We want to build a delivery robot for restaurants. It drives itself from kitchen to table with three shelves behind two powered doors, has a screen for a head, and should look like a friendly animal waiter. Our dealers say owners can't find runners, and want hot food covered on the way. We'd build 1,000 a year. The build cost should stay near 3,000 euros including tooling, or the dealers have no margin.

Each shelf carries 10 kg and takes a 230 mm plate with 180 mm clear above it. Half a litre of spilt soup must stay on the shelf. The robot runs at 0.7 m/s for an 8 hour shift. Aisles are often 750 mm, so keep it under 600 mm wide with the doors shut, and let it turn on the spot there. Keep it under 1.5 m tall and 70 kg, because two people lift it into a van. Laden, it has to climb a 5 degree ramp, hold there with the power off, and cross 10 mm door sills. Staff must still be able to push a dead one out of the way. It has to notice chair legs, feet and the top of a stair.

Children will be around it. The doors should open in 3 seconds, press no harder than 10 N on a hand, and leave no gap at the hinge that takes a finger. The stop button must work even if one contact fails. We'll certify to ISO 13482. Floors are wet and greasy, and everything gets wiped down daily. It must use our existing dock, whose sprung contacts meet the robot's back 100 and 128 mm above the floor. A dealer's technician should swap the battery or reach the electronics on site in 20 minutes with hand tools.

---

**What the brief fixes**

The worst case is the 70 kg limit plus 30 kg of food, so 100 kg. On 5 degrees that pulls back with 100 × 9.81 × sin 5° = 85.5 N. Width, turning room and hands near the doors shape the rest.

**1. A round base that turns about its middle**

Two driven wheels stand on the centre line, 354 mm apart, with castors in front and behind. An axle 140 mm further back would leave room for the battery, but a 480 mm base would then sweep 2 × (240 + 140) = 760 mm, too much for the aisle. With the axle in the middle, the door handles sweep about 560 mm.

The wheels are bought 140 mm hub motors with encoder and brake. The ramp needs 85.5 × 0.07 / 2 = 3.0 N m from each, against 5 rated. The brakes are spring-applied, 4 N m each, and hold 2 × 4 / 0.07 = 114 N without power. A blue release button feeds them from the battery or a small standby pack, so a dead robot can be pushed.

**2. Grip that grows with the load**

With four castors and two rigid wheels, a dip leaves a tyre hanging. Sprung drive wheels cure that, but their force is fixed, while the grip needed grows with the load. So each axle slides upright on two 12 mm rods, and a lever shares the load between it and the rear castor. Driving forward, the arms are 54 mm to the axle's pin and 67 + 12 = 79 mm to the trailing castor wheel, so the tyre side takes 79 / 133 = 59% of the lever's load.

The tyre stands 64 mm outside the rods. At an estimated 190 N laden, each of the four ball bushings takes 190 × 64 / (2 × 45) = 135 N from the tilt, modest for a 12 mm bushing. The front castors are 75 mm, since they meet a sill first; the rear ones are 50 mm.

**3. Two masts, open sides**

Of four corner posts, the front two would stand where the door shafts must go. Two aluminium extrusions, 80 × 36 mm, stand at front and rear instead, and trays come out at either side. Most of the steel stays low, in the 5 mm bottom plate, the castor bridges and the base lid; plates, masts and shelves above are aluminium, for the 70 kg limit and a low centre of mass.

Each shelf is a 3 mm aluminium pan on two brackets, with a moulded tray that lifts off for washing. Take 100 N at mid-span, and count only the 240 mm of pan that the brackets bear. Its openings leave 102 mm of that 40 mm off the middle, which sees 50 × 75 / (102 × 3² / 6) = 25 MPa. All 100 N on the end of one bracket gives 100 × 32 / (240 × 3² / 6) = 9 MPa. The tray's rim stands 18 mm over its pad. On the level 10 mm would do, but on the 5 degree ramp soup backs up over only 10 / tan 5° = 114 mm then, and the pad, 432 mm wide, would keep at most 10 × 114 × 432 / 2 mm³ = 0.25 litre. Behind 18 mm it backs up over 206 mm, and even with the 348 mm of the pad's narrow end that makes 18 × 206 × 348 / 2 mm³ = 0.65 litre. Shelves are 220 mm apart, which leaves about 200 mm clear over the pad and 184 mm over the rim.

**4. Doors that swing, with a narrow hinge gap**

Sliding leaves look neat, but each is 466 mm round its curve and the column is only 254 mm wide, so two leaves have nowhere to go. They swing outward instead, each on an upright 10 mm shaft inside the column's corner. That corner is round about the shaft, so the gap at the leaf's front edge stays at about 5 mm or less through the 82 degree swing. Swan-neck arms reach round the corner and keep filling their notches.

A 36 mm gearmotor drives each shaft through 18 and 54 teeth. The current limit allows 2.2 N m at the shaft, which is 0.73 N m at the 1 N m gearmotor and 2.2 / 0.372 = 5.9 N at the closing edge. A permanent magnet holds the shut leaf with 45 N and needs no power; a pulse releases it, or a hand pulls it off.

**5. Seeing legs and stairs**

A lidar on the head would look over feet and low chairs. It sits in the base instead, looking out through a 15 mm gap between skirt and deck. It stands 168 mm ahead of the middle, so all four posts in the gap are behind it. Eight distance sensors look down through the same gap for drops and low obstacles. A depth camera in the column covers what is higher, and safety edges round the skirt's foot stop the drives at a touch.

**6. Power and stopping**

The battery is 25.6 V and 20 Ah: 512 Wh, or 64 W on average over 8 hours. It lies on the bottom plate. Each contact of the stop button drops its own relay, and the two relays are in series, so one failed contact still cuts wheels and doors. Nickel-plated copper strips at 100 and 128 mm meet the dock. Brass sleeves carry their screws' clamping through the skirt, because plastic would creep and loosen the joint.

**7. Spills and leads**

The liners drip inside the deck's kerbs, and the deck lid caps an upstand, so soup runs off at the sides. Hub leads leave through the hollow axles with slack for the suspension. The harness crosses the lidar's gap at two places at the rear, and climbs both masts in clips.

**Making it at 1,000 a year**

- Skirts, deck, column, spine, head and trays: injection-moulded ABS. Thermoformed shells need cheaper tools, but give no ribs, bosses or lapped joints, and every opening must be routed.
- Shirt front, lapels and camera window: cut flat and bent hot, so they need no moulds.
- Plates and brackets: laser cut and bent; bearing and rod seats are reamed in jigs, which sets wheel toe and gear centres.
- Masts and hinge arms: sawn from aluminium extrusions.
- Axle carriers: milled, with slot and rod bores in one set-up to keep them square.
- Doors: 4 mm polycarbonate draped hot over a form, then routed. One leaf turned over serves the other side.
- Motors, castors, battery, sensors, computers and display: bought.

**Assembly and service**

1. Build rods, carriers, wheels, levers and castors on the bottom plate; close it with the base lid and lidar.
2. Build electronics and masts on the upper plate; screw it on and lower the deck cover.
3. Fit door shafts, top plate with drives, liners and shelf brackets, then the head.
4. Close column and spine, apply the trim, fit deck lid and shelves, hang the doors.
5. Slide in the battery and close the skirt.

For the battery, take out the rear skirt's four screws and the rear stop's two, unplug it, and pull it out to the rear. For the electronics, lift out the lowest tray, undo the deck lid's four screws through holes in the pan, and slide the lid out sideways.

**Check against the brief**

| Target | Verdict |
|---|---|
| Under 600 mm wide, turns in 750 mm | Met: 544 mm over the handles, about 560 mm swept |
| Under 1.5 m tall | Met: 1,333 mm |
| Under 70 kg | Estimated 58 kg; to be weighed |
| 10 kg a shelf | Met: 25 MPa in the pan, 9 in the brackets, against a yield of at least 130 |
| 230 mm plate, 180 mm clear | Met: 256 mm pad, about 200 mm |
| Hot food covered | Met: the shut leaves span 380 to 1,060 mm, from lowest tray to roof. ABS softens near 95 °C, so the trays' grade is still to be settled |
| Half a litre of spill | Met standing: nearly 2 litres on the level, 0.65 litre facing up or down the 5 degree ramp. The robot takes ramps straight, since across one the tray's round end keeps only about 0.4 litre; to be tested on the move |
| 0.7 m/s | Met: 95 rpm on 140 mm tyres; 150 W at 5 N m allows 286 |
| 5 degree ramp | Torque and brakes met; grip on greasy floors to be tested: it takes 85.5 / (2 × 190) = 0.23, or else grippier tyres |
| 10 mm sill | Missed from rest: the front castors bear 981 − 2 × 190 × 133 / 79 = 341 N, and 75 mm wheels need about 341 × 25.5 / 27.5 = 316 N, against 2 × 9 / 0.07 = 257 N peak. Larger ones have to be worked out. A greasy floor can't give a grip of 316 / (2 × 190) = 0.83 either. There the robot takes sills at a run: its map marks them, and it meets them straight and at full speed. Whether 0.7 m/s carries it over with the soup still in the bowls has to be tested, and so has getting off a sill that it had to stop astride |
| 8 hours | To be tested: 64 W is tight with brakes and computers on. With screen and sensors they take 48 W; what driving, doors and losses add must be worked out, and may ask for a larger battery |
| Pushable when dead | Met while the release is held and the standby pack has charge: 0.8 Ah / 0.6 A = 1.3 hours |
| Doors in 3 s | To be tested with the lower current limit; with the present one, 82° at 40°/s is 2.1 s |
| 10 N on a hand | 5.9 N at the closing edge, but missed within 220 mm of the hinge, where the drive passes 2.2 / 0.22 = 10 N; the moving leaf's knock to be tested. The current limit must come down until the leaf stays under 10 N even at the point nearest the hinge where it can press a hand. At the leaf's front edge, 28 mm from its axis, that allows 10 × 0.028 = 0.28 N m, an eighth of the present limit, and the gearmotor's own friction may swallow it; whether the torque left still moves the doors in 3 seconds has to be tested |
| No finger gap at the hinge | Not shown: about 5 mm as drawn, and IEC 61032's finger for small children is 5.6 mm. The parts' tolerances must be added up, and the gap cut if they don't fit |
| Legs, feet and stairs | To be tested: the brakes need 0.7² / (2 × 1.14) = 0.21 m from full speed, so the sensors must slow it before an edge touches |
| Stop with one failed contact | Met by two relays in series |
| ISO 13482 | To be tested, after a risk assessment that covers a child tipping it by an open door |
| Existing dock | Met: strips at 100 and 128 mm |
| Wiped down daily | Not shown: grille and lidar gap are open to splashes, and some cleaners crack ABS and polycarbonate; those in use have to be named and tried |
| 20 minute service | To be tested |
| 3,000 euros | Not costed, which must be done before moulds are ordered; bought hub motors, shared liners, trays and doors, and a shirt front cut from sheet serve it |

Weak spots: with both doors open the robot is 964 mm wide over the seals, and with one open 754 mm, so in a 750 mm aisle it cannot open even one fully; whether a part-open door will do there is a question for the buyer. The front castors go light under hard acceleration, so the driver's ramp is held to 0.5 m/s². Facing up a slope beyond about 8 degrees, it settles back on its suspension stops.

I haven't yet worked the gentler doors or larger front castors into the model that follows. They hold up its release, and so do the tests of the run at sills.

design.py (build123d, millimetres) builds the pieces and their assembly, and ends with product, the parts list, where each made piece names the folder of its shop programs. Its other words: bodies: what moves as one, the first standing still; joins: how the copies of a body hold; joints: a tree, each at 0 in the pose drawn; stops: copies that meet at the end of a range; loops: pins that close a linkage; couples: gears, screws, belts and cables; rolls: how it runs on the floor; springs: their two ends; cables: drawn only; order: each copy with the way it comes from, and how far; show: about six seconds of the product at work; along: threaded on before the wire is fixed; bends: pressed aside as the other moves; carries: the load of its use; yearly: how many are made in a year; spec: the ratings, loads, sizes and flows of such a product; drives: what moves each axis; tools: tool points with their payload. Part 1 of 4:

FILE: design.py
"""Restaurant delivery robot: a round base on two hub motors, three shelves behind two powered doors, a screen head."""
import math
from functools import cache

from build123d import *


# ---- Base shells. The front is -y; angles run from the front round the middle of the base
WALL, DRAFT, SEAM = 3, 1, 0.3                               # mouldings
SHUT_DRAFT, INNER_ROUND = 3, WALL / 2                       # open edges lean so far where the mould's halves shut on each other; inside corners
BASE_R, SKIRT_Z0, SKIRT_Z1, SKIRT_ROUND, SKIRT_CURL = 237, 38, 228, 13, 70
SKIRT_LAND = 0.5                                            # the flat on its top edge
EDGE_T, EDGE_Z1 = 3, 53                                     # the band round the skirt's foot is a safety edge
EDGE_LEAD_AT, EDGE_LEAD_HOLE, EDGE_PLUG, EDGE_PLUG_Z = (40, 50), 6, (24, 8, 8), 72
SKIRT_SCREW_ANGLE, SKIRT_SCREW_Z = 84, (64, 205)
RIB_T, RIB_DRAFT, SKIRT_RIB_X, SKIRT_LAP = 1.6, 0.6, (12, 77, 165, 190), (1.4, 3)       # the ribs pass a knock on to the frame's plates
GRILLE_Z, GRILLE_H, GRILLE_HALF_ANGLE, GRILLE_T = 139, 50, 62, 1
GRILLE_HOLE_D, GRILLE_PITCH, GRILLE_ROWS = 2.5, 7, 7
SOUND_X, SOUND_WINDOW, SPRUE_HOLE = (-110, -44, 44, 110), (54, 38), 8
PANEL, PANEL_Y, PANEL_Z = (96, 130), 231, 145               # charging panel at the rear
CONTACT, CONTACT_Z, CONTACT_SCREW_X = (76, 14, 3), (100, 128), 26
SLEEVE_D, SLEEVE_HOLE, SLEEVE_FLANGE = 7, 7.2, (10, 2.5)    # the contacts' screws clamp metal on metal, through the skirt
JACK_AT, RECEIVER_AT, RECEIVER_HOLE, ROCKER_AT = (-30, 168), (0, 168), 12.2, (28, 168)
PANEL_PLUG, PANEL_PLUG_Z, PANEL_PLUG_SCREW_X = (56, 30, 14), 201, 22        # it enters its socket as the rear skirt is pushed on
PANEL_SOCKET, PANEL_SOCKET_Y, PANEL_SOCKET_SCREW_X, PLUG_NOSE = (32, 25), 185, 9, (24, 8, 12)
DECK_R, DECK_Z0, DECK_Z1, DECK_ROUND = 239, 243, 348, 11
DECK_LID_R, DECK_LID_T = 222, 4
DECK_LID_END, UPSTAND, LID_PLAY, DECK_OPENING = 138, 4, 0.5, (194, 126)     # the lid caps an upstand round the opening
DECK_LID_TOP = DECK_Z1 + UPSTAND + DECK_LID_T
KERB_Y, KERB_Z, DRIP_Z, DRIP_L, DRIP_ANGLE = 148, 363, 372, 12, 60          # each liner drips clear of a kerb, and spills run off the deck's sides
SWEEP_R, SWEEP_LEAN = 25, 10                                # the sweep from the deck into the column

# ---- Column, spine and shelves
COLUMN_R, COLUMN_HALF = 236, 127
KNUCKLE_R, SPINE_ROUND = 22, 8                              # the column's corners are round about the doors' axes
COLUMN_RIB_Z, COLUMN_RIB_H = (440, 580, 720, 860, 1000), 7
FOOT_LIP, FOOT_LIP_T = 1, 2                                 # inside the foot of column and spine; it widens toward the front
COLUMN_Z0, COLUMN_Z1 = DECK_Z1 + SWEEP_R, 1151
FLARE_Z, FLARE_HALF, FLARE_R = 1085, 160, 67
CABIN_Y = 150                                               # column and spine begin here
SPINE_Z1, SPINE_CORNER = 1092, 24
SIDE_SCREW_Y, SIDE_SCREW_Z = 168, (420, 560, 880, 1015)
LOOSE_HOLE, TAPPING_CLEAR = 5, 4                            # M4 through plastics, which grow in the warm; ST3.5
HINGE_NOTCH_Y = 179
LINER_CORNER = COLUMN_HALF - WALL - math.tan(math.radians(DRAFT))
GUARD_T, GUARD_FOOT, GUARD_L, GUARD_GAP = 2, 10, 70, 0.7    # a rubber lip covers the liner's edge at each hinge and stays just clear of the arm's neck
STOP_AT, RELEASE_AT, STOP_HOLE = (0, 208), (70, 190), 22.5  # stop button and brake release
SHELF_R, SHELF_T, SHELF_PITCH, SHELF_Z0 = 231, 22, 220, 400
SHELF_Z = [SHELF_Z0 + k * SHELF_PITCH for k in range(4)]    # the fourth is the roof
TRAY_WALL, TRAY_LIP, TRAY_END, TRAY_CORNER, TRAY_ROUND = 2.5, 11, 143, 30, 4
TRAY_DEEP, TRAY_RISE, PAD_T, TRAY_RIB_PITCH = 12, 8, 2, 60                # floor under and rim over the shelf's level: 18 from pad to rim keep half a litre in on the ramp
PAN_T, PAN_Z, PAN_PLAY, PAN_WINDOWS, PAN_SCREWS = 3, -SHELF_T - 0.5, 1, (60, 50, 72), (90, 127)
LEDGE_W, LEDGE_REACH, LEDGE_H, LEDGE_SCREW_X, LEDGE_SCREW_Z = 240, 35, 27, 23, -7.5                 # the brackets that the pans lie on

# ---- Trim on the column: (half width, height) from the front
SHIRT_T, LAPEL_T, SHIRT_SEAM_X = 2, 3, 39
SHIRT_EDGE = [(1, 480), (36, 586), (61, 683), (102, 950), (116, COLUMN_Z1)]
LAPEL_TOP, LAPEL_TIP, LAPEL_BREAK_Z, LAPEL_END = (117, 1159), (173, 1147), 751, 0.22
LAPEL_HALF = 121                                            # beside the doors it ends where the corner falls away
CAMERA_Z, WINDOW_W, WINDOW_H, WINDOW_PLAY = 654, 55, 14, 0.2        # clear to infrared, and so dark that only the lenses glint through
BOW_Z, BOW_KNOT, BOW_KNOT_PROUD, BOW_WALL = 1037, 28, 13, 2
BOW_HALF = 81
BOW_ROWS = [(8, 11, 7), (25, 19, 9), (45, 31, 12), (65, 39, 13), (77, 40, 11), (84, 37, 8)]     # x, half height, how proud

# ---- Doors
DOOR_HALF, DOOR_T, DOOR_Z0, DOOR_Z1, DOOR_CORNER = 253, 4, 380, 1060, 10
DOOR_R, DOOR_FROM = 200, 23.3                               # a leaf's angles run round its own centre
DOOR_X, DOOR_TO = DOOR_HALF - DOOR_R, 180 - DOOR_FROM
DOOR_MID = (DOOR_Z0 + DOOR_Z1) / 2
DOOR_AXIS, DOOR_SWING = (104.3, -186.9), 82                 # the leaf's edge stays within 5 of the column all the way, too close for a finger
SEAL_ANGLE, SEAL_L, SEAL_LIP, SEAL_LEAN, SEAL_PRESS = 155.5, 650, 0.8, 4, 0.4   # on the rear edge
HINGE_PITCH, HINGE_SCREW_PITCH, HINGE_SCREW_ANGLE = 240, 24, 26.2
HINGE_Z = [DOOR_MID + k * HINGE_PITCH for k in (-1, 0, 1)]
HANDLE_ANGLE, HANDLE_SPAN, HANDLE_OUT, HANDLE_D, HANDLE_BEND = 108, 56, 30, 8, 14
HANDLE_THREAD, HINGE_THREAD, WASHER_T = 8.5, 16, 0.8
SHAFT_D, SLIP, PIN_D, PIN_L = 10, 0.03, 4, 18               # spring pins, ISO 8752, key hubs and shaft without play
HINGE_H, NECK_R, NECK_T, HUB_R, SPOKE_ANGLE, HINGE_PAD = 60, 27, 6, 10, 155, (23.9, 31)     # the swan neck is round about the axis and fills its notch over the whole swing
LOCK_X, LOCK_Y, LOCK_D, LOCK_L, LOCK_STRAP = 129, 163, 20, 22, 24           # a magnet in the spine stops the shut leaf and holds it with 45 N
STRIKER_ANGLE, STRIKER_H, STRIKER_FOOT = 152, 40, 8
MODULE, SECTOR_TEETH, PINION_TEETH, BACKLASH = 1, 54, 18, 0.1
SECTOR_HALF, SECTOR_T, MESH_ANGLE = 50, 10, 156
SECTOR_ANGLE = MESH_ANGLE + 6 * 360 / SECTOR_TEETH          # where the right one points, door shut
PINION_FACE, PINION_L, PINION_HUB_D, PINION_SCREW_Z = 12, 19, 15, 15.5
MOTOR_D, MOTOR_L, MOTOR_SHAFT_D, MOTOR_PILOT, MOTOR_PCD = 36, 92, 8, 22, 28
SENSOR_R, SENSOR_L, SENSOR_ANGLES = 17, 26, (244, 74)       # they trip 2 degrees before shut and 10 before open
DOOR_STOP_R, DOOR_STOP_D = 23, 10                           # the sector meets a screw's head
BEARING_D, BEARING_W, SHIM_T = 19, 5, 0.5                   # F6800
BEARING_SEAT = BEARING_D - 0.01                             # K7; the flange locates it
COLLAR_D, COLLAR_W, RING_T = 20, 10, 3                      # DIN 705

# ---- Head: x across, y up the slope of the face, z out of the face
HEAD_AT, HEAD_TILT, CROWN_Z, BROW_ROUND = (0, -130, 1236), 34, 1304, 30
HEAD = Location(HEAD_AT, (HEAD_TILT, 0, 0))
RIM_DEPTH, RIM_TILT = 21, 4.2                               # the seam between bezel and head shell
HEAD_WIDEST, CHIN_FULL, BROW_FULL, HEAD_POINTS = 85, 2.35, 3.5, 24
BROW_LEAST = 40                                             # at the back the widest place stays so far under the brow, which keeps its corners round
BEZEL_ROWS = [(1, 193, 121, 166), (0.7, 191, 120.2, 163), (0.4, 187, 118.5, 156), (0.15, 180.5, 116, 143), (0, 173, 113.5, 128)]    # share of the rim's depth, half width, chin, brow
BEZEL_WALL = [(0.3, 1), (0.1, 1), (0.35, 1), (0.75, 0.7), (1, 0.5)]        # each row's inside lies so many walls deeper and further in
HEAD_ROWS = [(0, 192, 120, 165), (9, 187, 118, 160), (20, 176, 114, 150), (31, 159, 108, 135), (41, 136, 100, 116), (48, 112, 92, 96)]     # depth under the rim, half width, chin, brow
HEAD_WALL = [(0.3, 1), (0.2, 1), (0.4, 1), (0.7, 0.8), (0.85, 0.55), (1, 0.4)]
GLASS_HALF, GLASS_T, GLASS_SINK = (155, 110), 2, 1
SCREEN, SCREEN_BACK = (217, 136), 13                        # 10.1 inch panel
SCREEN_BOSS, TABLET, TABLET_Y, TABLET_POST = (122, 35), (100, 66), 8, 4
FOAM_T, FOAM_GAP = 3, 2                                     # pads press on display and battery
HEAD_BOSSES, HEAD_BOSS_Z = [(-142, -8), (142, -8), (150, 100), (-150, 100)], -18
HEAD_FLOOR_Z, HEAD_LEGS, HEAD_CABLE_AT = 1152, [(-38, -200), (38, -200), (0, -168)], (0, -197)
HEAD_CABLE_HOLE, NECK_GROMMET_D, NECK_GROMMET_AT = 20, 24, (0, -202)       # an RJ45 plug passes with its boot
HEAD_CLAMP, HEAD_CLAMP_Y, HEAD_CLAMP_END, HEAD_CLAMP_T = (90, 46), -166, -141, 5    # two of them grip the head's whole floor
EAR_X, EAR_Y, EAR_W, EAR_H, EAR_T, EAR_RIM = 91, -7, 94, 29, 20, 9
EAR_R = (EAR_W ** 2 / 4 + EAR_H ** 2) / (2 * EAR_H)
EAR_WALL, EAR_SCREW_X = 2.5, 25

# ---- Running gear
TYRE_D, TYRE_W, TRACK = 140, 42, 354
AXLE_D, AXLE_FLATS, BRAKE = 16, 14, (84, 18)
FRONT_CASTOR_D, FRONT_CASTOR_AT, CASTOR_SWIVEL = 75, (112, -136), 35        # the front pair meets a sill first
CASTOR_D, CASTOR_Y, CASTOR_TRAIL = 50, 140, 12                              # the rear pair
CASTOR_HEAD, CASTOR_PLATE, CASTOR_T, CASTOR_HOLES = 55, 60, 3, 46           # the head stands so high over the wheel
CASTOR_WELL = {FRONT_CASTOR_D: 106, CASTOR_D: 90}                           # room to swivel, and at the rear to swing with the bogie
CASTOR_TRAVEL, CASTOR_SEAT_Z, CASTOR_SPRING = 8, 18, (32, 4)                # from 150 N at 30 N/mm: laden, the front pair rides on its springs
CASTOR_H, BRIDGE_Z = CASTOR_D + CASTOR_HEAD, FRONT_CASTOR_D + CASTOR_HEAD
GUIDE_X, GUIDE_Y, TRAVEL = 113, 40, 6.5                     # each axle slides upright on two rods; as the rear castor goes the other way, that is 10 on the floor
CARRIER, CLAMP_T, CLAMP_L, CLAMP_SCREWS, CLAMP_THREAD = (40, 116, 75), 6, 44, (12, 13.5), 12
AXLE_SLOT = (AXLE_D + 0.1, AXLE_FLATS - 0.2)                # the clamp plate bears on the axle, not on the carrier
CARRIER_Z = (TYRE_D + AXLE_FLATS) / 2 - AXLE_SLOT[1]
CARRIER_TOP = CARRIER_Z + CARRIER[2]
ROD_D, ROD_PILOT, ROD_THREAD, ROD_WASHER = 12, (8, 4.5), 12, (15, 1.2)      # its pilot stands in a reamed hole, which sets the wheel's toe
BUSH_D, BUSH_L, BUFFER_D = 21, 30, 25                       # LM12UU

# ---- Bogies: on each side a lever shares the load between drive wheel and rear castor, so that the tyre's grip grows with the payload
BOGIE_Y, BOGIE_Z, BOGIE_W, BOGIE_WEB_Z = 73, 124, 60, 144                   # the pivot, the width over the arms and the web's underside
BOGIE_WEB_L, BOGIE_ARM_H, BOGIE_KNEE_Y, BOGIE_TAIL = 32, 24, 97, 62
BOGIE_PIN_Y, BOGIE_PIN_D, FORK_REACH, FORK_PLAY = 19, 10, 7, 0.2            # two greased forks hold a dowel through the axle carrier
BOGIE_PIN_SEAT = BOGIE_PIN_D - 0.02                                         # P7
STAND, STAND_SCREW_X = (47.5, 25, 90), 15
PIVOT_D, PIVOT_THREAD, PIVOT_BUSH, PIVOT_FLANGE = 10, (8, 13), (12, 12), (18, 1)        # shoulder screw ISO 7379 in two bushes ISO 3547

# ---- Frame
THICK, STOUT, THIN, DECK_T = 5, 3, 2, 6                     # steel plate, steel brackets, sheet, aluminium plate
PLATE_R, PLATE_Z, BRIDGE_R, BRIDGE_FROM, BRIDGE_END, BRIDGE_T = 222, 41, 231, (46, -78), -185, 6
PLATE_TOP, BRIDGE_TOP = PLATE_Z + THICK, BRIDGE_Z + BRIDGE_T
POST_D, POST_AT, PROPS_AT, DECK_POST_AT, POST_THREAD = 16, (165, 92), [(66, -88), (56, -176), (188, -94)], (194, 67), 14
PROP_L, SPACER_L = BRIDGE_Z - PLATE_TOP, 26
UPPER_R, UPPER_Z = 233, 245
UPPER_TOP = UPPER_Z + DECK_T
LID_R, LID_Z = 229, UPPER_Z - SPACER_L - THIN
TAB_R, TAB_W = BASE_R - WALL - 0.14, 16
POST_L, DECK_POST_L = LID_Z - BRIDGE_TOP, DECK_Z1 + UPSTAND - WALL - UPPER_TOP
ROD_L = LID_Z - PLATE_TOP
BUFFER_H, BUMP_STOP_H = CARRIER_Z - TRAVEL - PLATE_TOP, LID_Z - CARRIER_TOP - TRAVEL
MAST, MAST_WALL, MAST_BACK, MAST_PORTS, MAST_THREAD = (80, 36), 3, 6, (34, 12), 16
MAST_Y = CABIN_Y + THIN + MAST[1] / 2
TOP_PLATE_Z = HEAD_FLOOR_Z - HEAD_CLAMP_T - SPACER_L - DECK_T
TOP_PLATE_TOP = TOP_PLATE_Z + DECK_T
REAR_MAST_Z1, LINER_SCREW_Z = SPINE_Z1 - 8, 1074
SECTOR_Z = TOP_PLATE_TOP + 1 + SHIM_T
SHAFT_Z1, SENSOR_Z = SECTOR_Z + SECTOR_T + 1.5, SECTOR_Z - 0.8

# ---- Electrics
BATTERY, BATTERY_Y, BATTERY_TERMINAL = (122.4, 244.4, 140), 60, (36, 108)      # set back to balance head and open doors
BATTERY_PLUG_L, BATTERY_PAD, BATTERY_PAD_Z = 20, (70, 20), 18
STRAP_W, STRAP_SCREWS, BATTERY_STOP, BATTERY_STOP_SCREW = 40, (77, 10), (80, 28, 30), (25, 16)
STRAP_FOOT, STRAP_SIDE, STRAP_H = STRAP_SCREWS[0] + 10, BATTERY[0] / 2 + 1, BATTERY[2] + 1
LIDAR_Y, LIDAR_D, LIDAR_Z, LIDAR_H, LIDAR_SCREW, LIDAR_FEET = -168, 76, 202, 41, 20, (55, 18)
SPEAKER_X, SPEAKER_Y, SPEAKER_EAR, SPEAKER_FOOT = 44, -212, 31, (18, -194)
CAMERA_BODY, CAMERA_SCREW_X, CAMERA_FOOT_Z, CAMERA_TILT = (64, 18, 12), 15, CAMERA_Z - 32, 20       # it sees the floor from 530 ahead
CAMERA = Location((0, -220, CAMERA_Z + 6.5), (CAMERA_TILT, 0, 0))
CLIFF_COUNT, CLIFF_R, CLIFF_TILT = 8, 224, 30               # through the lidar's gap they see drops and low obstacles all round, from 135 off the skirt
CLIFF_BODY, CLIFF_SCREW_X, CLIFF_SOCKET = (30, 14, 7), 11, (9, 8)           # they hang above the lidar's plane
STANDBY_AT, STANDBY, STANDBY_FEET = (-111, -100), (66, 34, 48), 39
COMPUTER_AT, COMPUTER, COMPUTER_FEET = (-120, 0), (126, 126, 48), (40, 70)
DRIVER_AT, DRIVER, DRIVER_FEET = (116, 0), (97, 150, 31), (30, 70)
IMU_AT, IMU_FEET = (0, -22), 24
POWER_AT, POWER_BOARD, CONTROL_AT, CONTROL_BOARD = (4, 66), (116, 136), (4, -87), (116, 96)
BOARD_T, BOARD_INSET, STANDOFF_H = 1.6, 5, 8
BOARD_TOP = UPPER_TOP + STANDOFF_H + BOARD_T
POWER_PLUGS = {"battery": (44, 55), "drive": (44, -53), "socket": (18, 59), "contacts": (0, 59), "switch": (-22, 59), "stop": (-49, 44), "signals": (-49, 18),
               "computer": (-49, -26), "screen": (-49, -44), "control": (-4, -60), "release": (-49, -7), "standby": (-38, 59),
               "left brake": (12, -61), "right brake": (23, -61)}
CONTROL_PLUGS = {"power": (-13, 41), "signals": (11, 41), "receiver": (-32, 41), "inertial": (33, 41), "computer": (-51, 29), "battery": (-51, 15), "driver": (51, 29),
                 "front edge": (-42, 29), "rear edge": (51, 15),
                 **{f"{hand} {name}": (side * x, y) for side, hand in ((-1, "left"), (1, "right"))
                    for name, x, y in (("cliff", 51, 1), ("open", 51, -13), ("shut", 51, -27), ("lock", 34, -41), ("motor", 17, -41))}}
DRIVER_PLUGS = {"left hub": (-40, 50), "right hub": (40, 50), "plus": (-40, 8), "minus": (-40, 18), "bus": (-40, -45)}
COMPUTER_PLUGS = {"lidar": (55, 55), "left speaker": (55, 45), "right speaker": (55, 35), "power": (55, 10), "bus": (55, -25), "head": (55, -40), "camera": (55, -55)}
XT60_PITCH, VH_PITCH, PH_PITCH = 7.2, 3.96, 2
GROMMET_AT, GROMMET_D = (84, 122), 36                       # the harness crosses the lidar's blind sector here
CLIP, CLIP_Z = (28, 7, 14), (480, 800)
LUG_T, LUG_L, NUT_H, DISHED_WASHER = 0.8, 18, 2.4, (7, 3.2, 0.6)            # DIN 46237 3-1, ISO 4032 M3, DIN 6796 drawn tight

CLEAR = {3: 3.4, 4: 4.5, 5: 5.5, 6: 6.6}                    # ISO 273 medium
PITCH = {3: 0.5, 4: 0.7, 5: 0.8, 6: 1.0}
SUNK_HEAD = {3: 6.72, 4: 8.96, 6: 13.44}                    # ISO 10642
CLINCH_HOLE = {3: 4.2, 4: 5.4}                              # self-clinching standoffs and nuts
CHAMFER = 0.5
EDGE_BREAK = 0.3                                            # on the shelf pans and under the bottom plate, where hands meet them; not drawn

LOW = (Align.CENTER, Align.CENTER, Align.MIN)
HIGH = (Align.CENTER, Align.CENTER, Align.MAX)
SIDES = (-1, 1)
CORNERS = [(-1, -1), (1, -1), (1, 1), (-1, 1)]


def sin(degrees):
    return math.sin(math.radians(degrees))


def cos(degrees):
    return math.cos(math.radians(degrees))


def tan(degrees):
    return math.tan(math.radians(degrees))


def polar(r, degrees, about=(0, 0)):
    return about[0] + r * cos(degrees), about[1] + r * sin(degrees)


def four(x, y, about=(0, 0)):
    return [(about[0] + sx * x, about[1] + sy * y) for sx, sy in CORNERS]


def pair(x, y):
    return [(side * x, y) for side in SIDES]


def facing(at, way):
    """A place whose z points along way."""
    return Plane(at, z_dir=way).location


def radial(r, angle, z):
    """A place at radius r and so many degrees from the front, its z pointing outward and its y up."""
    return Plane((r * sin(angle), -r * cos(angle), z), x_dir=(cos(angle), sin(angle), 0), z_dir=(sin(angle), -cos(angle), 0)).location


def on_leaf(r, angle, z):
    """The same about the right leaf's centre."""
    return Pos(DOOR_X, 0) * radial(r, angle, z)


def unrolled(r, points):
    """Points (x, z) seen from the front on an upright cylinder, laid flat."""
    return [(r * math.asin(x / r), z) for x, z in points]


def wrapped(flat, r, t):
    """A flat outline of (arc length, height) bent round the front of an upright cylinder, inner radius r and t thick."""
    def seen(depth):
        edges = []
        for edge in flat.outer_wire().edges():
            points = [Vector(depth * math.tan((edge @ (k / 12)).X / (r + t / 2)), -depth, (edge @ (k / 12)).Y) for k in range(13)]
            straight = edge.geom_type == GeomType.LINE and min(edge.bounding_box().size.X, edge.bounding_box().size.Y) < 1e-4
            edges.append(Edge.make_line(points[0], points[-1]) if straight else Edge.make_spline(points, parameters=list(range(13))))
        return Wire(edges)
    box = flat.bounding_box()
    with BuildPart() as p:
        with Locations((0, 0, box.min.Y - 1)):
            Cylinder(r + t, box.size.Y + 2, align=LOW, rotation=(0, 0, 90))
            Cylinder(r, box.size.Y + 2, align=LOW, rotation=(0, 0, 90), mode=Mode.SUBTRACT)
        add(Solid.make_loft([seen(r / 3), seen(r + 2 * t)], ruled=True), mode=Mode.INTERSECT)
    return p.part


def bent(plane, corners, t, width):
    """A strip t thick on the left of a line of corners, bent to an inner radius of t, centred on the plane."""
    corners = [Vector(c) for c in corners]
    lefts = [Vector(0, 0, 1).cross(b - a).normalized() for a, b in zip(corners, corners[1:])]
    pairs = list(zip([lefts[0], *lefts], [*lefts, lefts[-1]]))
    far = [c + (a + b) * t / (1 + a.dot(b)) for c, (a, b) in zip(corners, pairs)]
    with BuildPart() as p:
        with BuildSketch(plane) as s:
            Polygon(*corners, *far[::-1], align=None)
            for near, other, (a, b) in list(zip(corners, far, pairs))[1:-1]:
                inner, outer = (other, near) if a.cross(b).Z > 0 else (near, other)
                fillet(s.vertices().sort_by_distance(inner)[0], t)
                fillet(s.vertices().sort_by_distance(outer)[0], 2 * t)
        extrude(amount=width / 2, both=True)
    return p.part


def turned(*profile):
    """A solid of revolution about z from its (radius, z) corners."""
    with BuildPart() as p:
        with BuildSketch(Plane.XZ):
            Polygon(*profile, align=None)
        revolve(axis=Axis.Z)
    return p.part


def led_in(d, length, both_ends=False):
    """What a reamed bore and its lead-in chamfer take out, down from z = 0."""
    r, wide = d / 2, d / 2 + CHAMFER
    end = [(wide, -length), (r, CHAMFER - length)] if both_ends else [(r, -length)]
    with BuildPart() as p:
        with BuildSketch(Plane.XZ):
            Polygon((0, 0), (0, -length), *end, (r, -CHAMFER), (wide, 0), align=None)
        revolve(axis=Axis.Z)
    return p.part


@cache
def blind_thread(m, depth):
    """What tap and tap drill take out, down from z = 0."""
    r, end = (m - PITCH[m]) / 2, depth + 3 * PITCH[m]
    with BuildPart() as p:
        with BuildSketch(Plane.XZ):
            Polygon((0, 1), (0, -end - r * tan(31)), (r, -end), (r, -depth), (m / 2, -depth), (m / 2, 1), align=None)
        revolve(axis=Axis.Z)
    return p.part


def gear_teeth(teeth, first, last):
    """Involute flanks, tips and roots from tooth first to tooth last; tooth 0 points along x."""
    pitch_r = MODULE * teeth / 2
    base, tip, root = pitch_r * cos(20), pitch_r + MODULE, pitch_r - 1.25 * MODULE
    involute = lambda r: math.degrees(math.tan(math.acos(base / r)) - math.acos(base / r))
    half = lambda r: math.degrees((math.pi * MODULE - BACKLASH) / 4 / pitch_r) + involute(pitch_r) - involute(max(r, base))
    edges = []
    for k in range(first, last + 1):
        mid = 360 * k / teeth
        up, down = ([polar(r, mid + way * half(r)) for r in (root, pitch_r, tip)] for way in SIDES)
        edges += [Edge.make_three_point_arc(*up), Edge.make_line(up[2], down[2]), Edge.make_three_point_arc(*down[::-1])]
        if k < last or last - first + 1 == teeth:
            edges.append(Edge.make_line(down[0], polar(root, mid + 360 / teeth - half(root))))
    return edges


# ================================================================ Shells of the base

CURL_CENTRE = (BASE_R - SKIRT_ROUND, SKIRT_Z0 + SKIRT_ROUND * sin(SKIRT_CURL))


@cache
def skirt_body(inset=0):
    """The front half of the skirt as a solid; with inset, the room inside it."""
    r, z0, z1, centre = BASE_R - inset, SKIRT_Z0, SKIRT_Z1, CURL_CENTRE
    foot = polar(SKIRT_ROUND - inset, -SKIRT_CURL, centre)
    with BuildPart() as p:
        with BuildSketch(Plane.XZ):
            with BuildLine():
                CenterArc(centre, SKIRT_ROUND - inset, -SKIRT_CURL, SKIRT_CURL)
                if inset:
                    Polyline((r, centre[1]), (r, z1 + 5), (0, z1 + 5), (0, z0 - 5), (foot[0], z0 - 5), foot)
                else:
                    Polyline((r, centre[1]), (r, z1 - 1.5), (r - WALL + SKIRT_LAND, z1), (0, z1), (0, z0), foot)
            make_face()
        revolve(axis=Axis.Z, revolution_arc=-180)
        split(bisect_by=Plane.XZ.offset(SEAM / 2 - inset / 30))
    return p.part


@cache
def grille_recess():
    half = BASE_R * sin(GRILLE_HALF_ANGLE) + 0.4
    with BuildPart() as p:
        with BuildSketch(Plane.XZ):
            with Locations((0, GRILLE_Z)):
                RectangleRounded(2 * half, GRILLE_H + 1, 8)
        extrude(amount=BASE_R + 5)
        Cylinder(BASE_R - GRILLE_T, SKIRT_Z1, align=LOW, rotation=(0, 0, 90), mode=Mode.SUBTRACT)
    return p.part


def skirt_holes():
    return [radial(BASE_R, side * SKIRT_SCREW_ANGLE, z) for side in SIDES for z in SKIRT_SCREW_Z]


@cache
def skirt_room(rib_x):
    """The inside less its upright ribs, which end a seam's width off bottom plate, bridges and base lid"""
    with BuildPart() as ribs:
        for x in rib_x:
            with BuildSketch(Plane.XZ.offset(math.sqrt((BASE_R - WALL) ** 2 - x ** 2) + 2)):
                with Locations([(side * x, PLATE_Z - 1) for side in SIDES]):
                    Rectangle(RIB_T, LID_Z + 8 - PLATE_Z, align=(Align.CENTER, Align.MIN))
            extrude(amount=-24, taper=RIB_DRAFT)
        lid, bridge, plate = LID_R + SEAM, BRIDGE_R + SEAM, PLATE_R + SEAM
        add(turned((0, 0), (plate, 0), (plate, PLATE_TOP + 2), (lid, PLATE_TOP + 16), (lid, BRIDGE_Z - 6), (bridge, BRIDGE_Z - 2), (bridge, BRIDGE_TOP + 2),
                   (lid, BRIDGE_TOP + 6), (lid, SKIRT_Z1), (0, SKIRT_Z1)), mode=Mode.SUBTRACT)
    with BuildPart() as p:
        add(skirt_body(WALL))
        add(ribs.part, mode=Mode.SUBTRACT)
    return p.part


def skirt_lap(way, play=0):
    """The front half's two tongues, or with play and the other way, their rebates in the rear half"""
    thick, deep = SKIRT_LAP
    with BuildPart() as p:
        with BuildSketch(Plane.XZ.offset(SEAM / 2)):
            with Locations([(side * (BASE_R - WALL + thick / 2), (SKIRT_Z0 + SKIRT_Z1) / 2 + 4) for side in SIDES]):
                Rectangle(thick + 2 * play, SKIRT_Z1 - SKIRT_Z0 - 20 + 4 * play)
        extrude(amount=way * deep, taper=DRAFT)
    return p.part


@cache
def front_skirt_moulding():
    with BuildPart() as p:
        add(skirt_body())
        add([skirt_room(SKIRT_RIB_X), grille_recess()], mode=Mode.SUBTRACT)
        add(skirt_lap(-1))
        with BuildSketch(Plane.XZ):
            with Locations([(x, GRILLE_Z) for x in SOUND_X]):      # sound and air ways behind the grille
                RectangleRounded(*SOUND_WINDOW, 8)
            with Locations(EDGE_LEAD_AT):
                Circle(EDGE_LEAD_HOLE / 2)
        extrude(amount=BASE_R + 5, mode=Mode.SUBTRACT)
    return p.part


def make_front_skirt():
    with BuildPart() as p:
        add(front_skirt_moulding())
        with Locations(skirt_holes()):
            Hole(LOOSE_HOLE / 2, 2 * WALL)
        with Locations(radial(BASE_R, 0, GRILLE_Z)):
            Hole(SPRUE_HOLE / 2, 2 * WALL)
    return p.part


@cache
def panel_recess(inset=0):
    """The flat low panel of the rear skirt; with inset, its back"""
    with BuildPart() as p:
        with BuildSketch(Plane.XZ.offset(PANEL_Y - inset)):
            with Locations((0, PANEL_Z)):
                RectangleRounded(PANEL[0] + 2 * inset, PANEL[1] + 2 * inset, 8 + inset)
        extrude(amount=BASE_R - PANEL_Y + 2 * WALL, taper=-5)
    return p.part


CONTACT_SPOTS = [(side * CONTACT_SCREW_X, z) for z in CONTACT_Z for side in SIDES]
PANEL_PLUG_SPOTS = [(side * PANEL_PLUG_SCREW_X, PANEL_PLUG_Z) for side in SIDES]


@cache
def rear_skirt_moulding():
    """Drawn facing the front, like the other half."""
    with BuildPart() as room:
        add(skirt_room(SKIRT_RIB_X[1:]))
        add(panel_recess(WALL), mode=Mode.SUBTRACT)
    with BuildPart() as p:
        add(skirt_body())
        add([room.part, panel_recess(), skirt_lap(1, SEAM / 2)], mode=Mode.SUBTRACT)
        with BuildSketch(Plane.XZ):
            for spots, d in ((CONTACT_SPOTS, SLEEVE_HOLE), (PANEL_PLUG_SPOTS, CLEAR[3]), ([EDGE_LEAD_AT], EDGE_LEAD_HOLE)):
                with Locations(spots):
                    Circle(d / 2)
            with Locations(JACK_AT):
                Circle(4.1)
            with Locations(ROCKER_AT):
                Rectangle(19.2, 12.9)
        extrude(amount=BASE_R + 5, mode=Mode.SUBTRACT)
    return p.part


def make_rear_skirt():
    with BuildPart() as p:
        add(rear_skirt_moulding())
        with Locations(skirt_holes()):
            Hole(LOOSE_HOLE / 2, 2 * WALL)
        with Locations(facing((RECEIVER_AT[0], -PANEL_Y, RECEIVER_AT[1]), (0, -1, 0))):
            Hole(RECEIVER_HOLE / 2, 2 * WALL)
    return p.part


def grille_flat():
    with BuildSketch() as s:
        with Locations((0, GRILLE_Z)):
            RectangleRounded(2 * math.radians(GRILLE_HALF_ANGLE) * (BASE_R - GRILLE_T / 2), GRILLE_H, GRILLE_H / 2 - 1)
    return s.face()


def grille_holes():
    """Staggered rows, in the flat."""
    count, half = int(grille_flat().bounding_box().size.X / GRILLE_PITCH), GRILLE_ROWS // 2
    rows = [(row, count - abs(row)) for row in range(-half, half + 1)]
    return [((i - (n - 1) / 2) * GRILLE_PITCH, GRILLE_Z + row * GRILLE_PITCH * sin(60)) for row, n in rows for i in range(n)]


def make_grille():
    r = BASE_R - GRILLE_T / 2
    with BuildPart() as p:
        add(wrapped(grille_flat(), BASE_R - GRILLE_T, GRILLE_T))
        with Locations([radial(r, math.degrees(s / r), z) for s, z in grille_holes()]):
            Hole(GRILLE_HOLE_D / 2, 2 * GRILLE_T)
    return p.part


@cache
def deck_body(inset=0):
    """The deck as a solid, sweeping up into the feet of column and spine; with inset, the room inside it."""
    z0, z1, top = DECK_Z0 - inset, DECK_Z1 - inset, COLUMN_Z0 + inset
    r0, sweep = DECK_R - inset + inset * tan(DRAFT), SWEEP_R + inset
    toe = (COLUMN_HALF + SWEEP_R * cos(SWEEP_LEAN), z1)
    knee = polar(sweep, 180 + SWEEP_LEAN, (toe[0], z1 + sweep))
    with BuildPart() as p:
        with BuildSketch(Plane.XZ):
            with BuildLine():
                Polyline((0, z0), (DECK_R + 10, z0), (DECK_R + 10, z1), toe)
                TangentArc(toe, knee, tangent=(-1, 0))
                Polyline(knee, (knee[0] - (top - knee[1]) * tan(SWEEP_LEAN), top), (0, top))
                mirror(about=Plane.YZ)
            make_face()
        extrude(amount=DECK_R + 10, both=True)
        with Locations((0, 0, z0)):
            Cone(r0, r0 - (top + 1 - z0) * tan(DRAFT), top + 1 - z0, align=LOW, rotation=(0, 0, 90), mode=Mode.INTERSECT)
        rim = [e for f in p.faces().filter_by(GeomType.CONE) for e in f.edges() if abs((e @ 0.5).X) > 100 and z0 + 1 < (e @ 0.5).Z < top - 0.01]
        fillet(rim, DECK_ROUND - inset)
        with BuildSketch(Plane.YZ) as between:      # the kerbs
            foot, head = KERB_Y + inset, KERB_Y + inset + 2 * SWEEP_R * tan(DRAFT)
            Polygon((-foot, z1), (foot, z1), (head, z1 + 2 * SWEEP_R), (-head, z1 + 2 * SWEEP_R), align=None)
            fillet(between.vertices().group_by(Axis.Y)[0], INNER_ROUND + inset)
        extrude(amount=DECK_R, both=True, mode=Mode.SUBTRACT)
        with BuildSketch(Plane.XY.offset(z1)):
            add(deck_lid_flat(-WALL - LID_PLAY - inset))
        extrude(amount=UPSTAND, taper=DRAFT)
    return p.part


def cropped_disc(r, end, corner):
    """A disc cut straight at y = +-end, with round corners."""
    with BuildSketch() as s:
        Circle(r)
        Rectangle(3 * r, 2 * end, mode=Mode.INTERSECT)
        fillet(s.vertices().filter_by(lambda v: abs(v.Y) > 1), corner)
    return s.sketch


def deck_lid_flat(grow=0):
    return cropped_disc(DECK_LID_R + grow, DECK_LID_END + grow, 20 + grow)


@cache
def deck_room():
    """What the core forms: the inside, and the opening under the lid."""
    with BuildPart() as p:
        add(deck_body(WALL))
        with BuildSketch(Plane.XY.offset(DECK_Z1)):
            add(cropped_disc(*DECK_OPENING, 20))
        extrude(amount=2 * UPSTAND, taper=DRAFT)
    return p.part


@cache
def deck_notches():
    """The liners stand in these, over the kerbs; and the screws' holes"""
    with BuildPart() as p:
        with BuildSketch(Plane.XY.offset(KERB_Z)):
            Rectangle(2 * (COLUMN_HALF - WALL - 2), 2 * (CABIN_Y + 10))
        extrude(amount=SWEEP_R, taper=-SHUT_DRAFT)
        with Locations([(x, y, DECK_Z1 + UPSTAND - WALL) for x, y in four(*DECK_POST_AT)]):
            Cylinder(CLEAR[6] / 2, 2 * WALL, align=LOW)
    return p.part


def make_deck_cover():
    with BuildPart() as p:
        add(deck_body())
        add(deck_room(), mode=Mode.SUBTRACT)
        add(deck_notches(), mode=Mode.SUBTRACT)
    return p.part


@cache
def deck_lid_body():
    """Its top is z = 0."""
    high = DECK_LID_T + UPSTAND - LID_PLAY
    with BuildPart() as p:
        with BuildSketch(Plane.XY.offset(-high)):
            add(deck_lid_flat())
        extrude(amount=high, taper=DRAFT)
        fillet(p.faces().sort_by(Axis.Z)[-1].edges(), 3)
        with Locations(four(*DECK_POST_AT)):
            CounterSinkHole(CLEAR[6] / 2, SUNK_HEAD[6] / 2, DECK_LID_T, counter_sink_angle=90)
    return p.part


@cache
def deck_lid_room():
    with BuildPart() as p:
        with BuildSketch(Plane.XY.offset(-DECK_LID_T - UPSTAND)):
            add(deck_lid_flat(-WALL))
        extrude(amount=UPSTAND, taper=DRAFT)
    return p.part


def make_deck_lid():
    with BuildPart() as p:
        add(deck_lid_body())
        add(deck_lid_room(), mode=Mode.SUBTRACT)
    return p.part


# ================================================================ Column, spine and their trim

COLUMN_FOOT = Plane((0, -CABIN_Y, COLUMN_Z0 + SEAM), z_dir=(0, tan(DRAFT / 2), 1))


@cache
def column_body(flared, inset=0):
    """Column (flared) or spine as a solid, both drawn facing the front; with inset, the room inside."""
    half, z0, back = COLUMN_HALF - inset, COLUMN_Z0 - 30, CABIN_Y - 1
    with BuildPart() as p:
        with BuildSketch(Plane.XZ.offset(back)):
            with BuildLine():
                Line((0, z0), (half, z0))
                if flared:
                    sweep = FLARE_R + inset
                    tip = (FLARE_HALF - inset, FLARE_Z + math.sqrt(sweep ** 2 - (COLUMN_HALF + FLARE_R - FLARE_HALF + inset) ** 2))
                    Line((half, z0), (half, FLARE_Z))
                    TangentArc((half, FLARE_Z), tip, tangent=(0, 1))
                    Polyline(tip, (tip[0], COLUMN_Z1 - inset), (0, COLUMN_Z1 - inset))
                else:
                    FilletPolyline((half, z0), (half, SPINE_Z1 - inset), (0, SPINE_Z1 - inset), radius=SPINE_CORNER - inset)
                mirror(about=Plane.YZ)
            make_face()
        extrude(amount=100, taper=DRAFT)
        Cylinder(COLUMN_R - inset, COLUMN_Z1 + 10, align=LOW, rotation=(0, 0, 90), mode=Mode.INTERSECT)
        front = p.faces().filter_by(GeomType.CYLINDER).sort_by(SortBy.AREA)[-1]
        if flared:
            rounded = [e for e in front.edges() if abs((e @ 0.5).X) > 100 and z0 + 1 < (e @ 0.5).Z < tip[1] - 2]
        else:
            rounded = [e for e in front.edges() if (e @ 0.5).Z > z0 + 1]
        fillet(rounded, (KNUCKLE_R if flared else SPINE_ROUND) - inset)
        if not inset:
            split(bisect_by=Plane.XZ.offset(CABIN_Y))
            split(bisect_by=COLUMN_FOOT)
        elif flared:                                                 # the corners under the top and in the flare's tips
            top = p.faces().sort_by(Axis.Z)[-1]
            tips = [f for f in p.faces().filter_by(GeomType.PLANE) if abs(f.center().X) > FLARE_HALF - 2 * WALL]
            fillet({e for f in (top, *tips) for e in f.edges() if (e @ 0.5).Y < -CABIN_Y}, INNER_ROUND)
    return p.part


def foot_opening():
    """What the lip inside the foot leaves open"""
    half, back = COLUMN_HALF - WALL - FOOT_LIP, CABIN_Y - 1
    narrow = half - (COLUMN_R - back) * tan(SHUT_DRAFT)
    with BuildSketch() as s:
        Polygon((half, -back), (-half, -back), (-narrow, -COLUMN_R), (narrow, -COLUMN_R), align=None)
        Circle(COLUMN_R - WALL - 3 * FOOT_LIP, mode=Mode.INTERSECT)
        fillet(s.vertices().filter_by(lambda v: v.Y < -CABIN_Y), KNUCKLE_R - WALL)
    return s.sketch


@cache
def column_room(flared):
    """The inside less its cross ribs and the lip in its foot"""
    with BuildPart() as ribs:
        with BuildSketch(Plane.XZ.offset(COLUMN_R - WALL + 1)):
            with Locations([(0, z) for z in COLUMN_RIB_Z]):
                Rectangle(2 * COLUMN_HALF, RIB_T + 0.2)
        extrude(amount=-50, taper=RIB_DRAFT)
        Cylinder(COLUMN_R - WALL - COLUMN_RIB_H, COLUMN_Z1, align=LOW, rotation=(0, 0, 90), mode=Mode.SUBTRACT)
    with BuildPart() as p:
        add(column_body(flared, WALL))
        split(bisect_by=COLUMN_FOOT.offset(FOOT_LIP_T))
        with BuildSketch(Plane.XY.offset(COLUMN_Z0)):
            add(foot_opening())
        extrude(amount=2 * FOOT_LIP_T)
        add(ribs.part, mode=Mode.SUBTRACT)
    return p.part


def side_notches(heights, high, end):
    """Open from the rear edge of both side walls to y = -end"""
    with BuildPart() as p:
        with BuildSketch(Plane.XZ.offset(CABIN_Y - 5)):
            with Locations([(side * COLUMN_HALF, z) for side in SIDES for z in heights]):
                Rectangle(20, high)
        extrude(amount=end - CABIN_Y + 5, taper=SHUT_DRAFT)
    return p.part


def side_screw_places(inset=0):
    """Where screws go through the side walls of column or spine into the liner's flanges."""
    x = COLUMN_HALF - (SIDE_SCREW_Y - CABIN_Y + 1) * tan(DRAFT)
    return [facing((side * x, -SIDE_SCREW_Y, z), (side * cos(DRAFT), -sin(DRAFT), 0)) * Pos(0, 0, -inset) for side in SIDES for z in SIDE_SCREW_Z]


def hinge_notches():
    return side_notches(HINGE_Z, HINGE_H + 8, HINGE_NOTCH_Y)


def clamp_notch():
    """In the column's top; the head's lower clamp lies here"""
    wide, back, knee, front = HEAD_CLAMP[0] + 2, 5 - CABIN_Y, HEAD_CLAMP_Y - 18, HEAD_CLAMP_Y - HEAD_CLAMP[1] - 2
    with BuildSketch() as s:
        with BuildLine():
            Polyline((0, back), (wide + (back - knee) * tan(SHUT_DRAFT), back), (wide, knee), (0.6 * wide, front), (0, front))
            mirror(about=Plane.YZ)
        make_face()
        fillet(s.vertices().filter_by(lambda v: v.Y < -CABIN_Y and abs(v.X) > 1), 20)
    return s.sketch


@cache
def column_openings():
    with BuildPart() as p:
        add(hinge_notches())
        with BuildSketch(Plane.XY.offset(COLUMN_Z1)):
            add(clamp_notch())
        extrude(amount=10, both=True)
        with BuildSketch(Plane.XZ.offset(COLUMN_R - 25)):
            with Locations((0, CAMERA_Z - 1)):
                SlotOverall(WINDOW_W - 5, WINDOW_H - 2)
        extrude(amount=30)
    return p.part


COLUMN_SPRUE = radial(COLUMN_R, 0, (COLUMN_Z0 + COLUMN_Z1) / 2)


def make_column_shell():
    with BuildPart() as p:
        add(column_body(True))
        add([column_room(True), column_openings()], mode=Mode.SUBTRACT)
        with Locations(side_screw_places()):
            Hole(LOOSE_HOLE / 2, 2 * WALL)
        with Locations(COLUMN_SPRUE):                                # drilled out, so that the shirt front lies flat
            Hole(SPRUE_HOLE / 2, 2 * WALL)
    return p.part


def button_place(x, y):
    """The seat on top of the spine, as the spine is drawn, of a button that stands at x, y."""
    return facing((-x, -y, SPINE_Z1 - (y - CABIN_Y + 1) * tan(DRAFT)), (0, -sin(DRAFT), cos(DRAFT)))


BUTTON_SEATS = [button_place(*STOP_AT), button_place(*RELEASE_AT)]


def lock_notches():
    return side_notches([DOOR_MID], LOCK_D + 5, LOCK_Y + LOCK_D / 2 + 1)


def make_spine_shell():
    with BuildPart() as p:
        add(column_body(False))
        add([column_room(False), lock_notches()], mode=Mode.SUBTRACT)
        with Locations(side_screw_places()):
            Hole(LOOSE_HOLE / 2, 2 * WALL)
        with Locations(BUTTON_SEATS):                                # IEC 60947-5-1, 22 mm
            Hole(STOP_HOLE / 2, 2 * WALL)
    return p.part


def shirt_edge(r, side, gap=0):
    """The two arcs along which shirt front and lapel meet, in the flat."""
    points = [(side * (s * r / COLUMN_R + gap), z) for s, z in unrolled(COLUMN_R, SHIRT_EDGE)]
    return [Edge.make_three_point_arc(*points[:3]), Edge.make_three_point_arc(*points[2:])]


def shirt_flat():
    r = COLUMN_R + SHIRT_T / 2
    left, right = shirt_edge(r, -1), shirt_edge(r, 1)
    with BuildSketch() as s:
        with BuildLine():
            add(left + right)
            Line(left[1] @ 1, right[1] @ 1)
            Line(left[0] @ 0, right[0] @ 0)
        make_face()
    return s.face()


def window_flat(grow=0):
    with BuildSketch() as s:
        with Locations((0, CAMERA_Z)):
            SlotOverall(WINDOW_W + 2 * grow, WINDOW_H + 2 * grow)
    return s.face()


def make_shirt_front():
    r = COLUMN_R + SHIRT_T
    with BuildPart() as p:
        add(wrapped(shirt_flat(), COLUMN_R, SHIRT_T))
        add(wrapped(window_flat(WINDOW_PLAY), COLUMN_R - 1, SHIRT_T + 2), mode=Mode.SUBTRACT)
        with Locations([radial(r, side * math.degrees(math.asin(SHIRT_SEAM_X / r)), COLUMN_Z1) for side in SIDES]):
            Box(0.6, 2 * (COLUMN_Z1 - SHIRT_EDGE[0][1]), 0.6, mode=Mode.SUBTRACT)      # the two seam lines
    return p.part


def make_camera_window():
    with BuildPart() as p:
        add(wrapped(window_flat(), COLUMN_R, SHIRT_T))
    return p.part


def lapel_flat(side):
    r = COLUMN_R + LAPEL_T / 2
    flat = lambda x, z: (side * r * math.asin(x / r), z)
    low, high = shirt_edge(r, side, SEAM)
    low = low.trim(LAPEL_END, 1)
    shoulder = flat(COLUMN_HALF - 1, FLARE_Z)
    with BuildSketch() as s:
        with BuildLine():
            add([low, high])
            Polyline(high @ 1, flat(*LAPEL_TOP), flat(LAPEL_TIP[0], LAPEL_TIP[1] + 1.5), flat(*LAPEL_TIP))
            TangentArc(shoulder, flat(*LAPEL_TIP), tangent=(0, 1))
            Polyline(shoulder, flat(LAPEL_HALF, DOOR_Z1), flat(LAPEL_HALF, LAPEL_BREAK_Z), low @ 0 + Vector(side * 3, 0), low @ 0)
        make_face()
    return s.face()


def make_right_lapel():
    with BuildPart() as p:
        add(wrapped(lapel_flat(1), COLUMN_R, LAPEL_T))
    return p.part


def make_left_lapel():
    with BuildPart() as p:
        add(make_right_lapel())
        mirror(about=Plane.YZ, mode=Mode.REPLACE)
    return p.part

@cache
def bow_body(inset=0):
    """Two wings that swell from the knot, and the knot; with inset, the hollow behind them."""
    shirt = COLUMN_R + SHIRT_T
    with BuildPart() as wing:
        for x, high, proud in BOW_ROWS:
            y, h = math.sqrt(shirt ** 2 - x ** 2), high - inset
            with BuildSketch(Plane((x, -y, 0), x_dir=(0, 0, -1), z_dir=(1, 0, 0))):
                with BuildLine():
                    fold = [(-h, 1), (-0.8 * h, -0.8 * proud + inset), (-0.45 * h, -proud + inset), (0, -0.72 * proud + inset)]
                    add(Edge.make_spline(fold + [(-u, v) for u, v in fold[-2::-1]], parameters=[0, 1, 2, 3.5, 5, 6, 7]))
                    Polyline((h, 1), (h + 0.5, 12), (-h - 0.5, 12), (-h, 1))
                make_face()
        loft()
        split(bisect_by=Plane((BOW_HALF - inset, -math.sqrt(shirt ** 2 - BOW_HALF ** 2), 0), z_dir=(-1, tan(3), 0)))
        if inset:                                                    # the corner inside its tip
            fillet(wing.faces().sort_by(Axis.X)[-1].edges(), BOW_WALL / 2)
    with BuildPart() as p:
        add(wing.part)
        mirror(about=Plane.YZ)
        with BuildSketch(Plane.XZ.offset(shirt - 8)):
            RectangleRounded(BOW_KNOT - 2 * inset, BOW_KNOT - 2 * inset, 8 - inset)
        extrude(amount=8 + BOW_KNOT_PROUD - inset, taper=4)
        fillet(p.faces().sort_by(Axis.Y)[0].edges(), 4 - inset)
    return p.part


def make_bow_tie():
    with BuildPart() as p:
        add(bow_body())
        add(bow_body(BOW_WALL), mode=Mode.SUBTRACT)
        Cylinder(COLUMN_R + SHIRT_T, 200, rotation=(0, 0, 90), mode=Mode.SUBTRACT)
    return p.part


# ================================================================ Head

def head_section(depth, tilt, half, chin, brow):
    """The head's outline in a plane so far under the face: an oval chin and a square brow."""
    points, widest = [], min(HEAD_WIDEST, brow - BROW_LEAST)
    for k in range(HEAD_POINTS):
        c, s = polar(1, 360 * k / HEAD_POINTS + 90)
        full, reach = (BROW_FULL, brow - widest) if s > 0 else (CHIN_FULL, chin + widest)
        r = (abs(c) ** full + abs(s) ** full) ** (-1 / full)
        y = widest + reach * r * s
        points.append((half * r * c, y, -depth - y * tan(tilt)))
    return Wire([Edge.make_spline(points, periodic=True, parameters=list(range(HEAD_POINTS + 1)))])


def rim_plane(lift=0):
    return Plane((0, 0, lift - RIM_DEPTH), x_dir=(1, 0, 0), z_dir=(0, sin(RIM_TILT), cos(RIM_TILT)))


def level_plane(z):
    """The level plane at height z, in the head's axes."""
    return Plane(HEAD.inverse() * Pos(0, 0, z))


def brow_blend(inset=0):
    """What the round between face and crown takes off."""
    r = BROW_ROUND - inset
    centre = ((CROWN_Z - HEAD_AT[2]) / sin(HEAD_TILT) - BROW_ROUND * tan(HEAD_TILT / 2), -BROW_ROUND)
    with BuildPart() as p:
        with BuildSketch(Plane.YZ):
            Polygon(centre, polar(2 * r, 90 - HEAD_TILT + 2, centre), polar(2 * r, 88, centre), align=None)
            with Locations(centre):
                Circle(r, mode=Mode.SUBTRACT)
        extrude(amount=BEZEL_ROWS[0][1], both=True)
    return p.part


@cache
def bezel_body(inset=0):
    rows = [(share * RIM_DEPTH, share * RIM_TILT, *sizes) for share, *sizes in BEZEL_ROWS]
    if inset:
        rows = [(depth + inset * sink, tilt, half - inset * side, chin - inset * side, brow - inset * side) for (depth, tilt, half, chin, brow), (sink, side) in zip(rows, BEZEL_WALL)]
    with BuildPart() as p:
        add(Solid.make_loft([head_section(*row) for row in rows]))
        split(bisect_by=level_plane(CROWN_Z - inset), keep=Keep.BOTTOM)
        add(brow_blend(inset), mode=Mode.SUBTRACT)
    return p.part


@cache
def head_body(inset=0):
    rows = [(RIM_DEPTH + depth, RIM_TILT, *sizes) for depth, *sizes in HEAD_ROWS]
    if inset:
        rows = [(depth - inset * rise, tilt, half - inset * side, chin - inset, brow - inset * side) for (depth, tilt, half, chin, brow), (rise, side) in zip(rows, HEAD_WALL)]
    with BuildPart() as p:
        add(Solid.make_loft([head_section(*row) for row in rows]))
        split(bisect_by=level_plane(HEAD_FLOOR_Z + inset))
    return p.part


def ear_screws():
    """Under the crown, pointing down."""
    return [facing((side * EAR_X + x, EAR_Y, CROWN_Z - WALL), (0, 0, -1)) for side in SIDES for x in (-EAR_SCREW_X, EAR_SCREW_X)]


@cache
def bezel_outside():
    with BuildPart() as p:
        add(bezel_body())
        with BuildSketch():
            Ellipse(GLASS_HALF[0] + SEAM, GLASS_HALF[1] + SEAM)
        extrude(amount=GLASS_SINK, both=True, mode=Mode.SUBTRACT)
    return p.part


@cache
def bezel_room():
    """The inside less its screw bosses, and the screen's window."""
    with BuildPart() as p:
        add(bezel_body(WALL))
        for spots, end, screw in ((four(*SCREEN_BOSS), -SCREEN_BACK, 2.9), (HEAD_BOSSES, HEAD_BOSS_Z, 3.5)):
            with Locations([(x, y, end) for x, y in spots]):
                Cone(1.1 * screw, 1.1 * screw + 0.3, -end - 1, align=LOW, mode=Mode.SUBTRACT)
                Cone(0.4 * screw + 0.07, 0.4 * screw - 0.1, -end - WALL - 0.5, align=LOW)
        with BuildSketch(Plane.XY.offset(-2 * WALL)):
            RectangleRounded(SCREEN[0] + 1, SCREEN[1] + 1, 1)
        extrude(amount=2 * WALL - GLASS_SINK)
    return p.part


def make_head_bezel():
    with BuildPart() as p:
        add(bezel_outside())
        add(bezel_room(), mode=Mode.SUBTRACT)
        with Locations([HEAD.inverse() * place for place in ear_screws()]):
            Hole(CLEAR[3] / 2, WALL + 1)
    return p.part


@cache
def head_wells():
    """Screw wells, from beneath"""
    with BuildPart() as p:
        with Locations([(x, y, HEAD_BOSS_Z - WALL) for x, y in HEAD_BOSSES]):
            Cone(5.5, 4.2, 60, align=HIGH)
            Cylinder(TAPPING_CLEAR / 2, WALL, align=LOW)
    return p.part


@cache
def head_towers():
    with BuildPart() as p:
        with Locations([(x, y, HEAD_BOSS_Z) for x, y in HEAD_BOSSES]):
            Cone(7.7, 6.3, 63, align=HIGH)
        with BuildPart(mode=Mode.PRIVATE) as bounds:
            add(head_body(WALL / 2))
            with Locations(rim_plane(-1).location):
                Box(400, 400, 30, align=LOW)
        add(bounds.part, mode=Mode.INTERSECT)
    return p.part


def head_floor_holes():
    return [(HEAD.inverse() * facing((x, y, HEAD_FLOOR_Z), (0, 0, -1)), d) for (x, y), d in [*[(at, CLEAR[6]) for at in HEAD_LEGS], (HEAD_CABLE_AT, HEAD_CABLE_HOLE)]]


def make_head_shell():
    with BuildPart() as p:
        add(head_body())
        add(head_body(WALL), mode=Mode.SUBTRACT)
        add(head_towers())
        add(head_wells(), mode=Mode.SUBTRACT)
        for place, d in head_floor_holes():
            with Locations(place):
                Hole(d / 2, WALL + 1)
    return p.part


def make_face_glass():
    """One unbroken cover, bonded all round into the bezel; the display is bonded to its back."""
    with BuildPart() as p:
        with BuildSketch():
            Ellipse(*GLASS_HALF)
        extrude(amount=GLASS_T)
    return p.part


@cache
def ear_body():
    """A slice of a lens-shaped disc, standing on z = 0."""
    with BuildPart() as p:
        with BuildSketch(Plane.XY.offset(EAR_H - EAR_R)) as s:
            Polygon((0, -EAR_T / 2 - 1), (EAR_R, 2 - EAR_T / 2), (EAR_R, EAR_T / 2 - 2), (0, EAR_T / 2 + 1), align=None)
            fillet(s.vertices().group_by(Axis.X)[-1], 5)
        revolve(axis=Axis((0, 0, EAR_H - EAR_R), (0, 1, 0)), revolution_arc=-180)
        split(bisect_by=Plane.XY)
    return p.part


@cache
def ear_dish(reach=5):
    """The sunk front of an ear."""
    with BuildPart() as p:
        with Locations(facing((0, 3.5 - EAR_T / 2, EAR_H - EAR_R), (0, -1, 0))):
            Cone(EAR_R - EAR_RIM - 1, EAR_R - EAR_RIM - 1 + reach * tan(20), reach, align=LOW)
        split(bisect_by=Plane.XY)
    return p.part


@cache
def ear_room():
    back, front = EAR_T / 2 - EAR_WALL, 3.5 + EAR_WALL - EAR_T / 2
    with BuildPart() as p:
        with BuildSketch(Plane.XY.offset(EAR_H - EAR_R)) as s:
            Polygon((0, front - 1), (EAR_R - EAR_WALL, front + 0.5), (EAR_R - EAR_WALL, back - 2), (0, back + 1), align=None)
            fillet(s.vertices().group_by(Axis.X)[-1], 2)
        revolve(axis=Axis((0, 0, EAR_H - EAR_R), (0, 1, 0)), revolution_arc=-180)
        split(bisect_by=Plane.XY)
        with Locations((-EAR_SCREW_X, 0), (EAR_SCREW_X, 0)):
            Cone(2.6, 2.9, EAR_H, align=LOW, mode=Mode.SUBTRACT)
        with BuildSketch():
            with Locations((-EAR_SCREW_X, -4), (EAR_SCREW_X, -4)):
                Rectangle(1.4, 4)
        extrude(amount=EAR_H, taper=-0.6, mode=Mode.SUBTRACT)
        with Locations((-EAR_SCREW_X, 0), (EAR_SCREW_X, 0)):
            Cone(1.25, 1.1, 8, align=LOW)
    return p.part


def make_ear():
    with BuildPart() as p:
        add(ear_body())
        add(ear_dish(), mode=Mode.SUBTRACT)
        add(ear_room(), mode=Mode.SUBTRACT)
    return p.part


def tablet_screws():
    return four(TABLET[0] / 2 - 4, TABLET[1] / 2 - 4, (0, TABLET_Y))


def make_screen_bracket():
    with BuildPart() as p:
        with BuildSketch():
            RectangleRounded(2 * SCREEN_BOSS[0] + 14, 2 * SCREEN_BOSS[1] + 30, 8)
            with Locations((-85, 0), (85, 0)):
                RectangleRounded(44, 64, 6, mode=Mode.SUBTRACT)
            with Locations(four(*SCREEN_BOSS)):
                Circle(CLEAR[3] / 2, mode=Mode.SUBTRACT)
            with Locations(tablet_screws()):
                Circle(CLINCH_HOLE[3] / 2, mode=Mode.SUBTRACT)
        extrude(amount=THIN)
    return p.part


def make_display_pad():
    with BuildPart() as p:
        with BuildSketch():
            RectangleRounded(SCREEN[0], 2 * SCREEN_BOSS[1] + 30, 4)
            RectangleRounded(SCREEN[0] - 16, 2 * SCREEN_BOSS[1] + 18, 2, mode=Mode.SUBTRACT)
        extrude(amount=FOAM_T)
    return p.part


def make_head_clamp():
    with BuildPart() as p:
        with BuildSketch():
            with Locations((0, HEAD_CLAMP_Y)):
                Ellipse(*HEAD_CLAMP)
            split(bisect_by=Plane.XZ.offset(-HEAD_CLAMP_END))
            with Locations(HEAD_LEGS):
                Circle(CLEAR[6] / 2, mode=Mode.SUBTRACT)
            with Locations((0, HEAD_CABLE_AT[1] - 10)):
                SlotCenterToCenter(20, HEAD_CABLE_HOLE + 4, rotation=90, mode=Mode.SUBTRACT)
        extrude(amount=HEAD_CLAMP_T)
    return p.part


# ================================================================ Doors and shelves

HINGE_SPOTS = [(HINGE_SCREW_ANGLE, z + k * HINGE_SCREW_PITCH) for z in HINGE_Z for k in (-1, 0, 1)]      # (angle, height) of the screws through a leaf
HANDLE_SPOTS = [(HANDLE_ANGLE, DOOR_MID + side * HANDLE_SPAN / 2) for side in SIDES]
STRIKER_SPOTS = [(STRIKER_ANGLE, DOOR_MID + side * HINGE_SCREW_PITCH / 2) for side in SIDES]
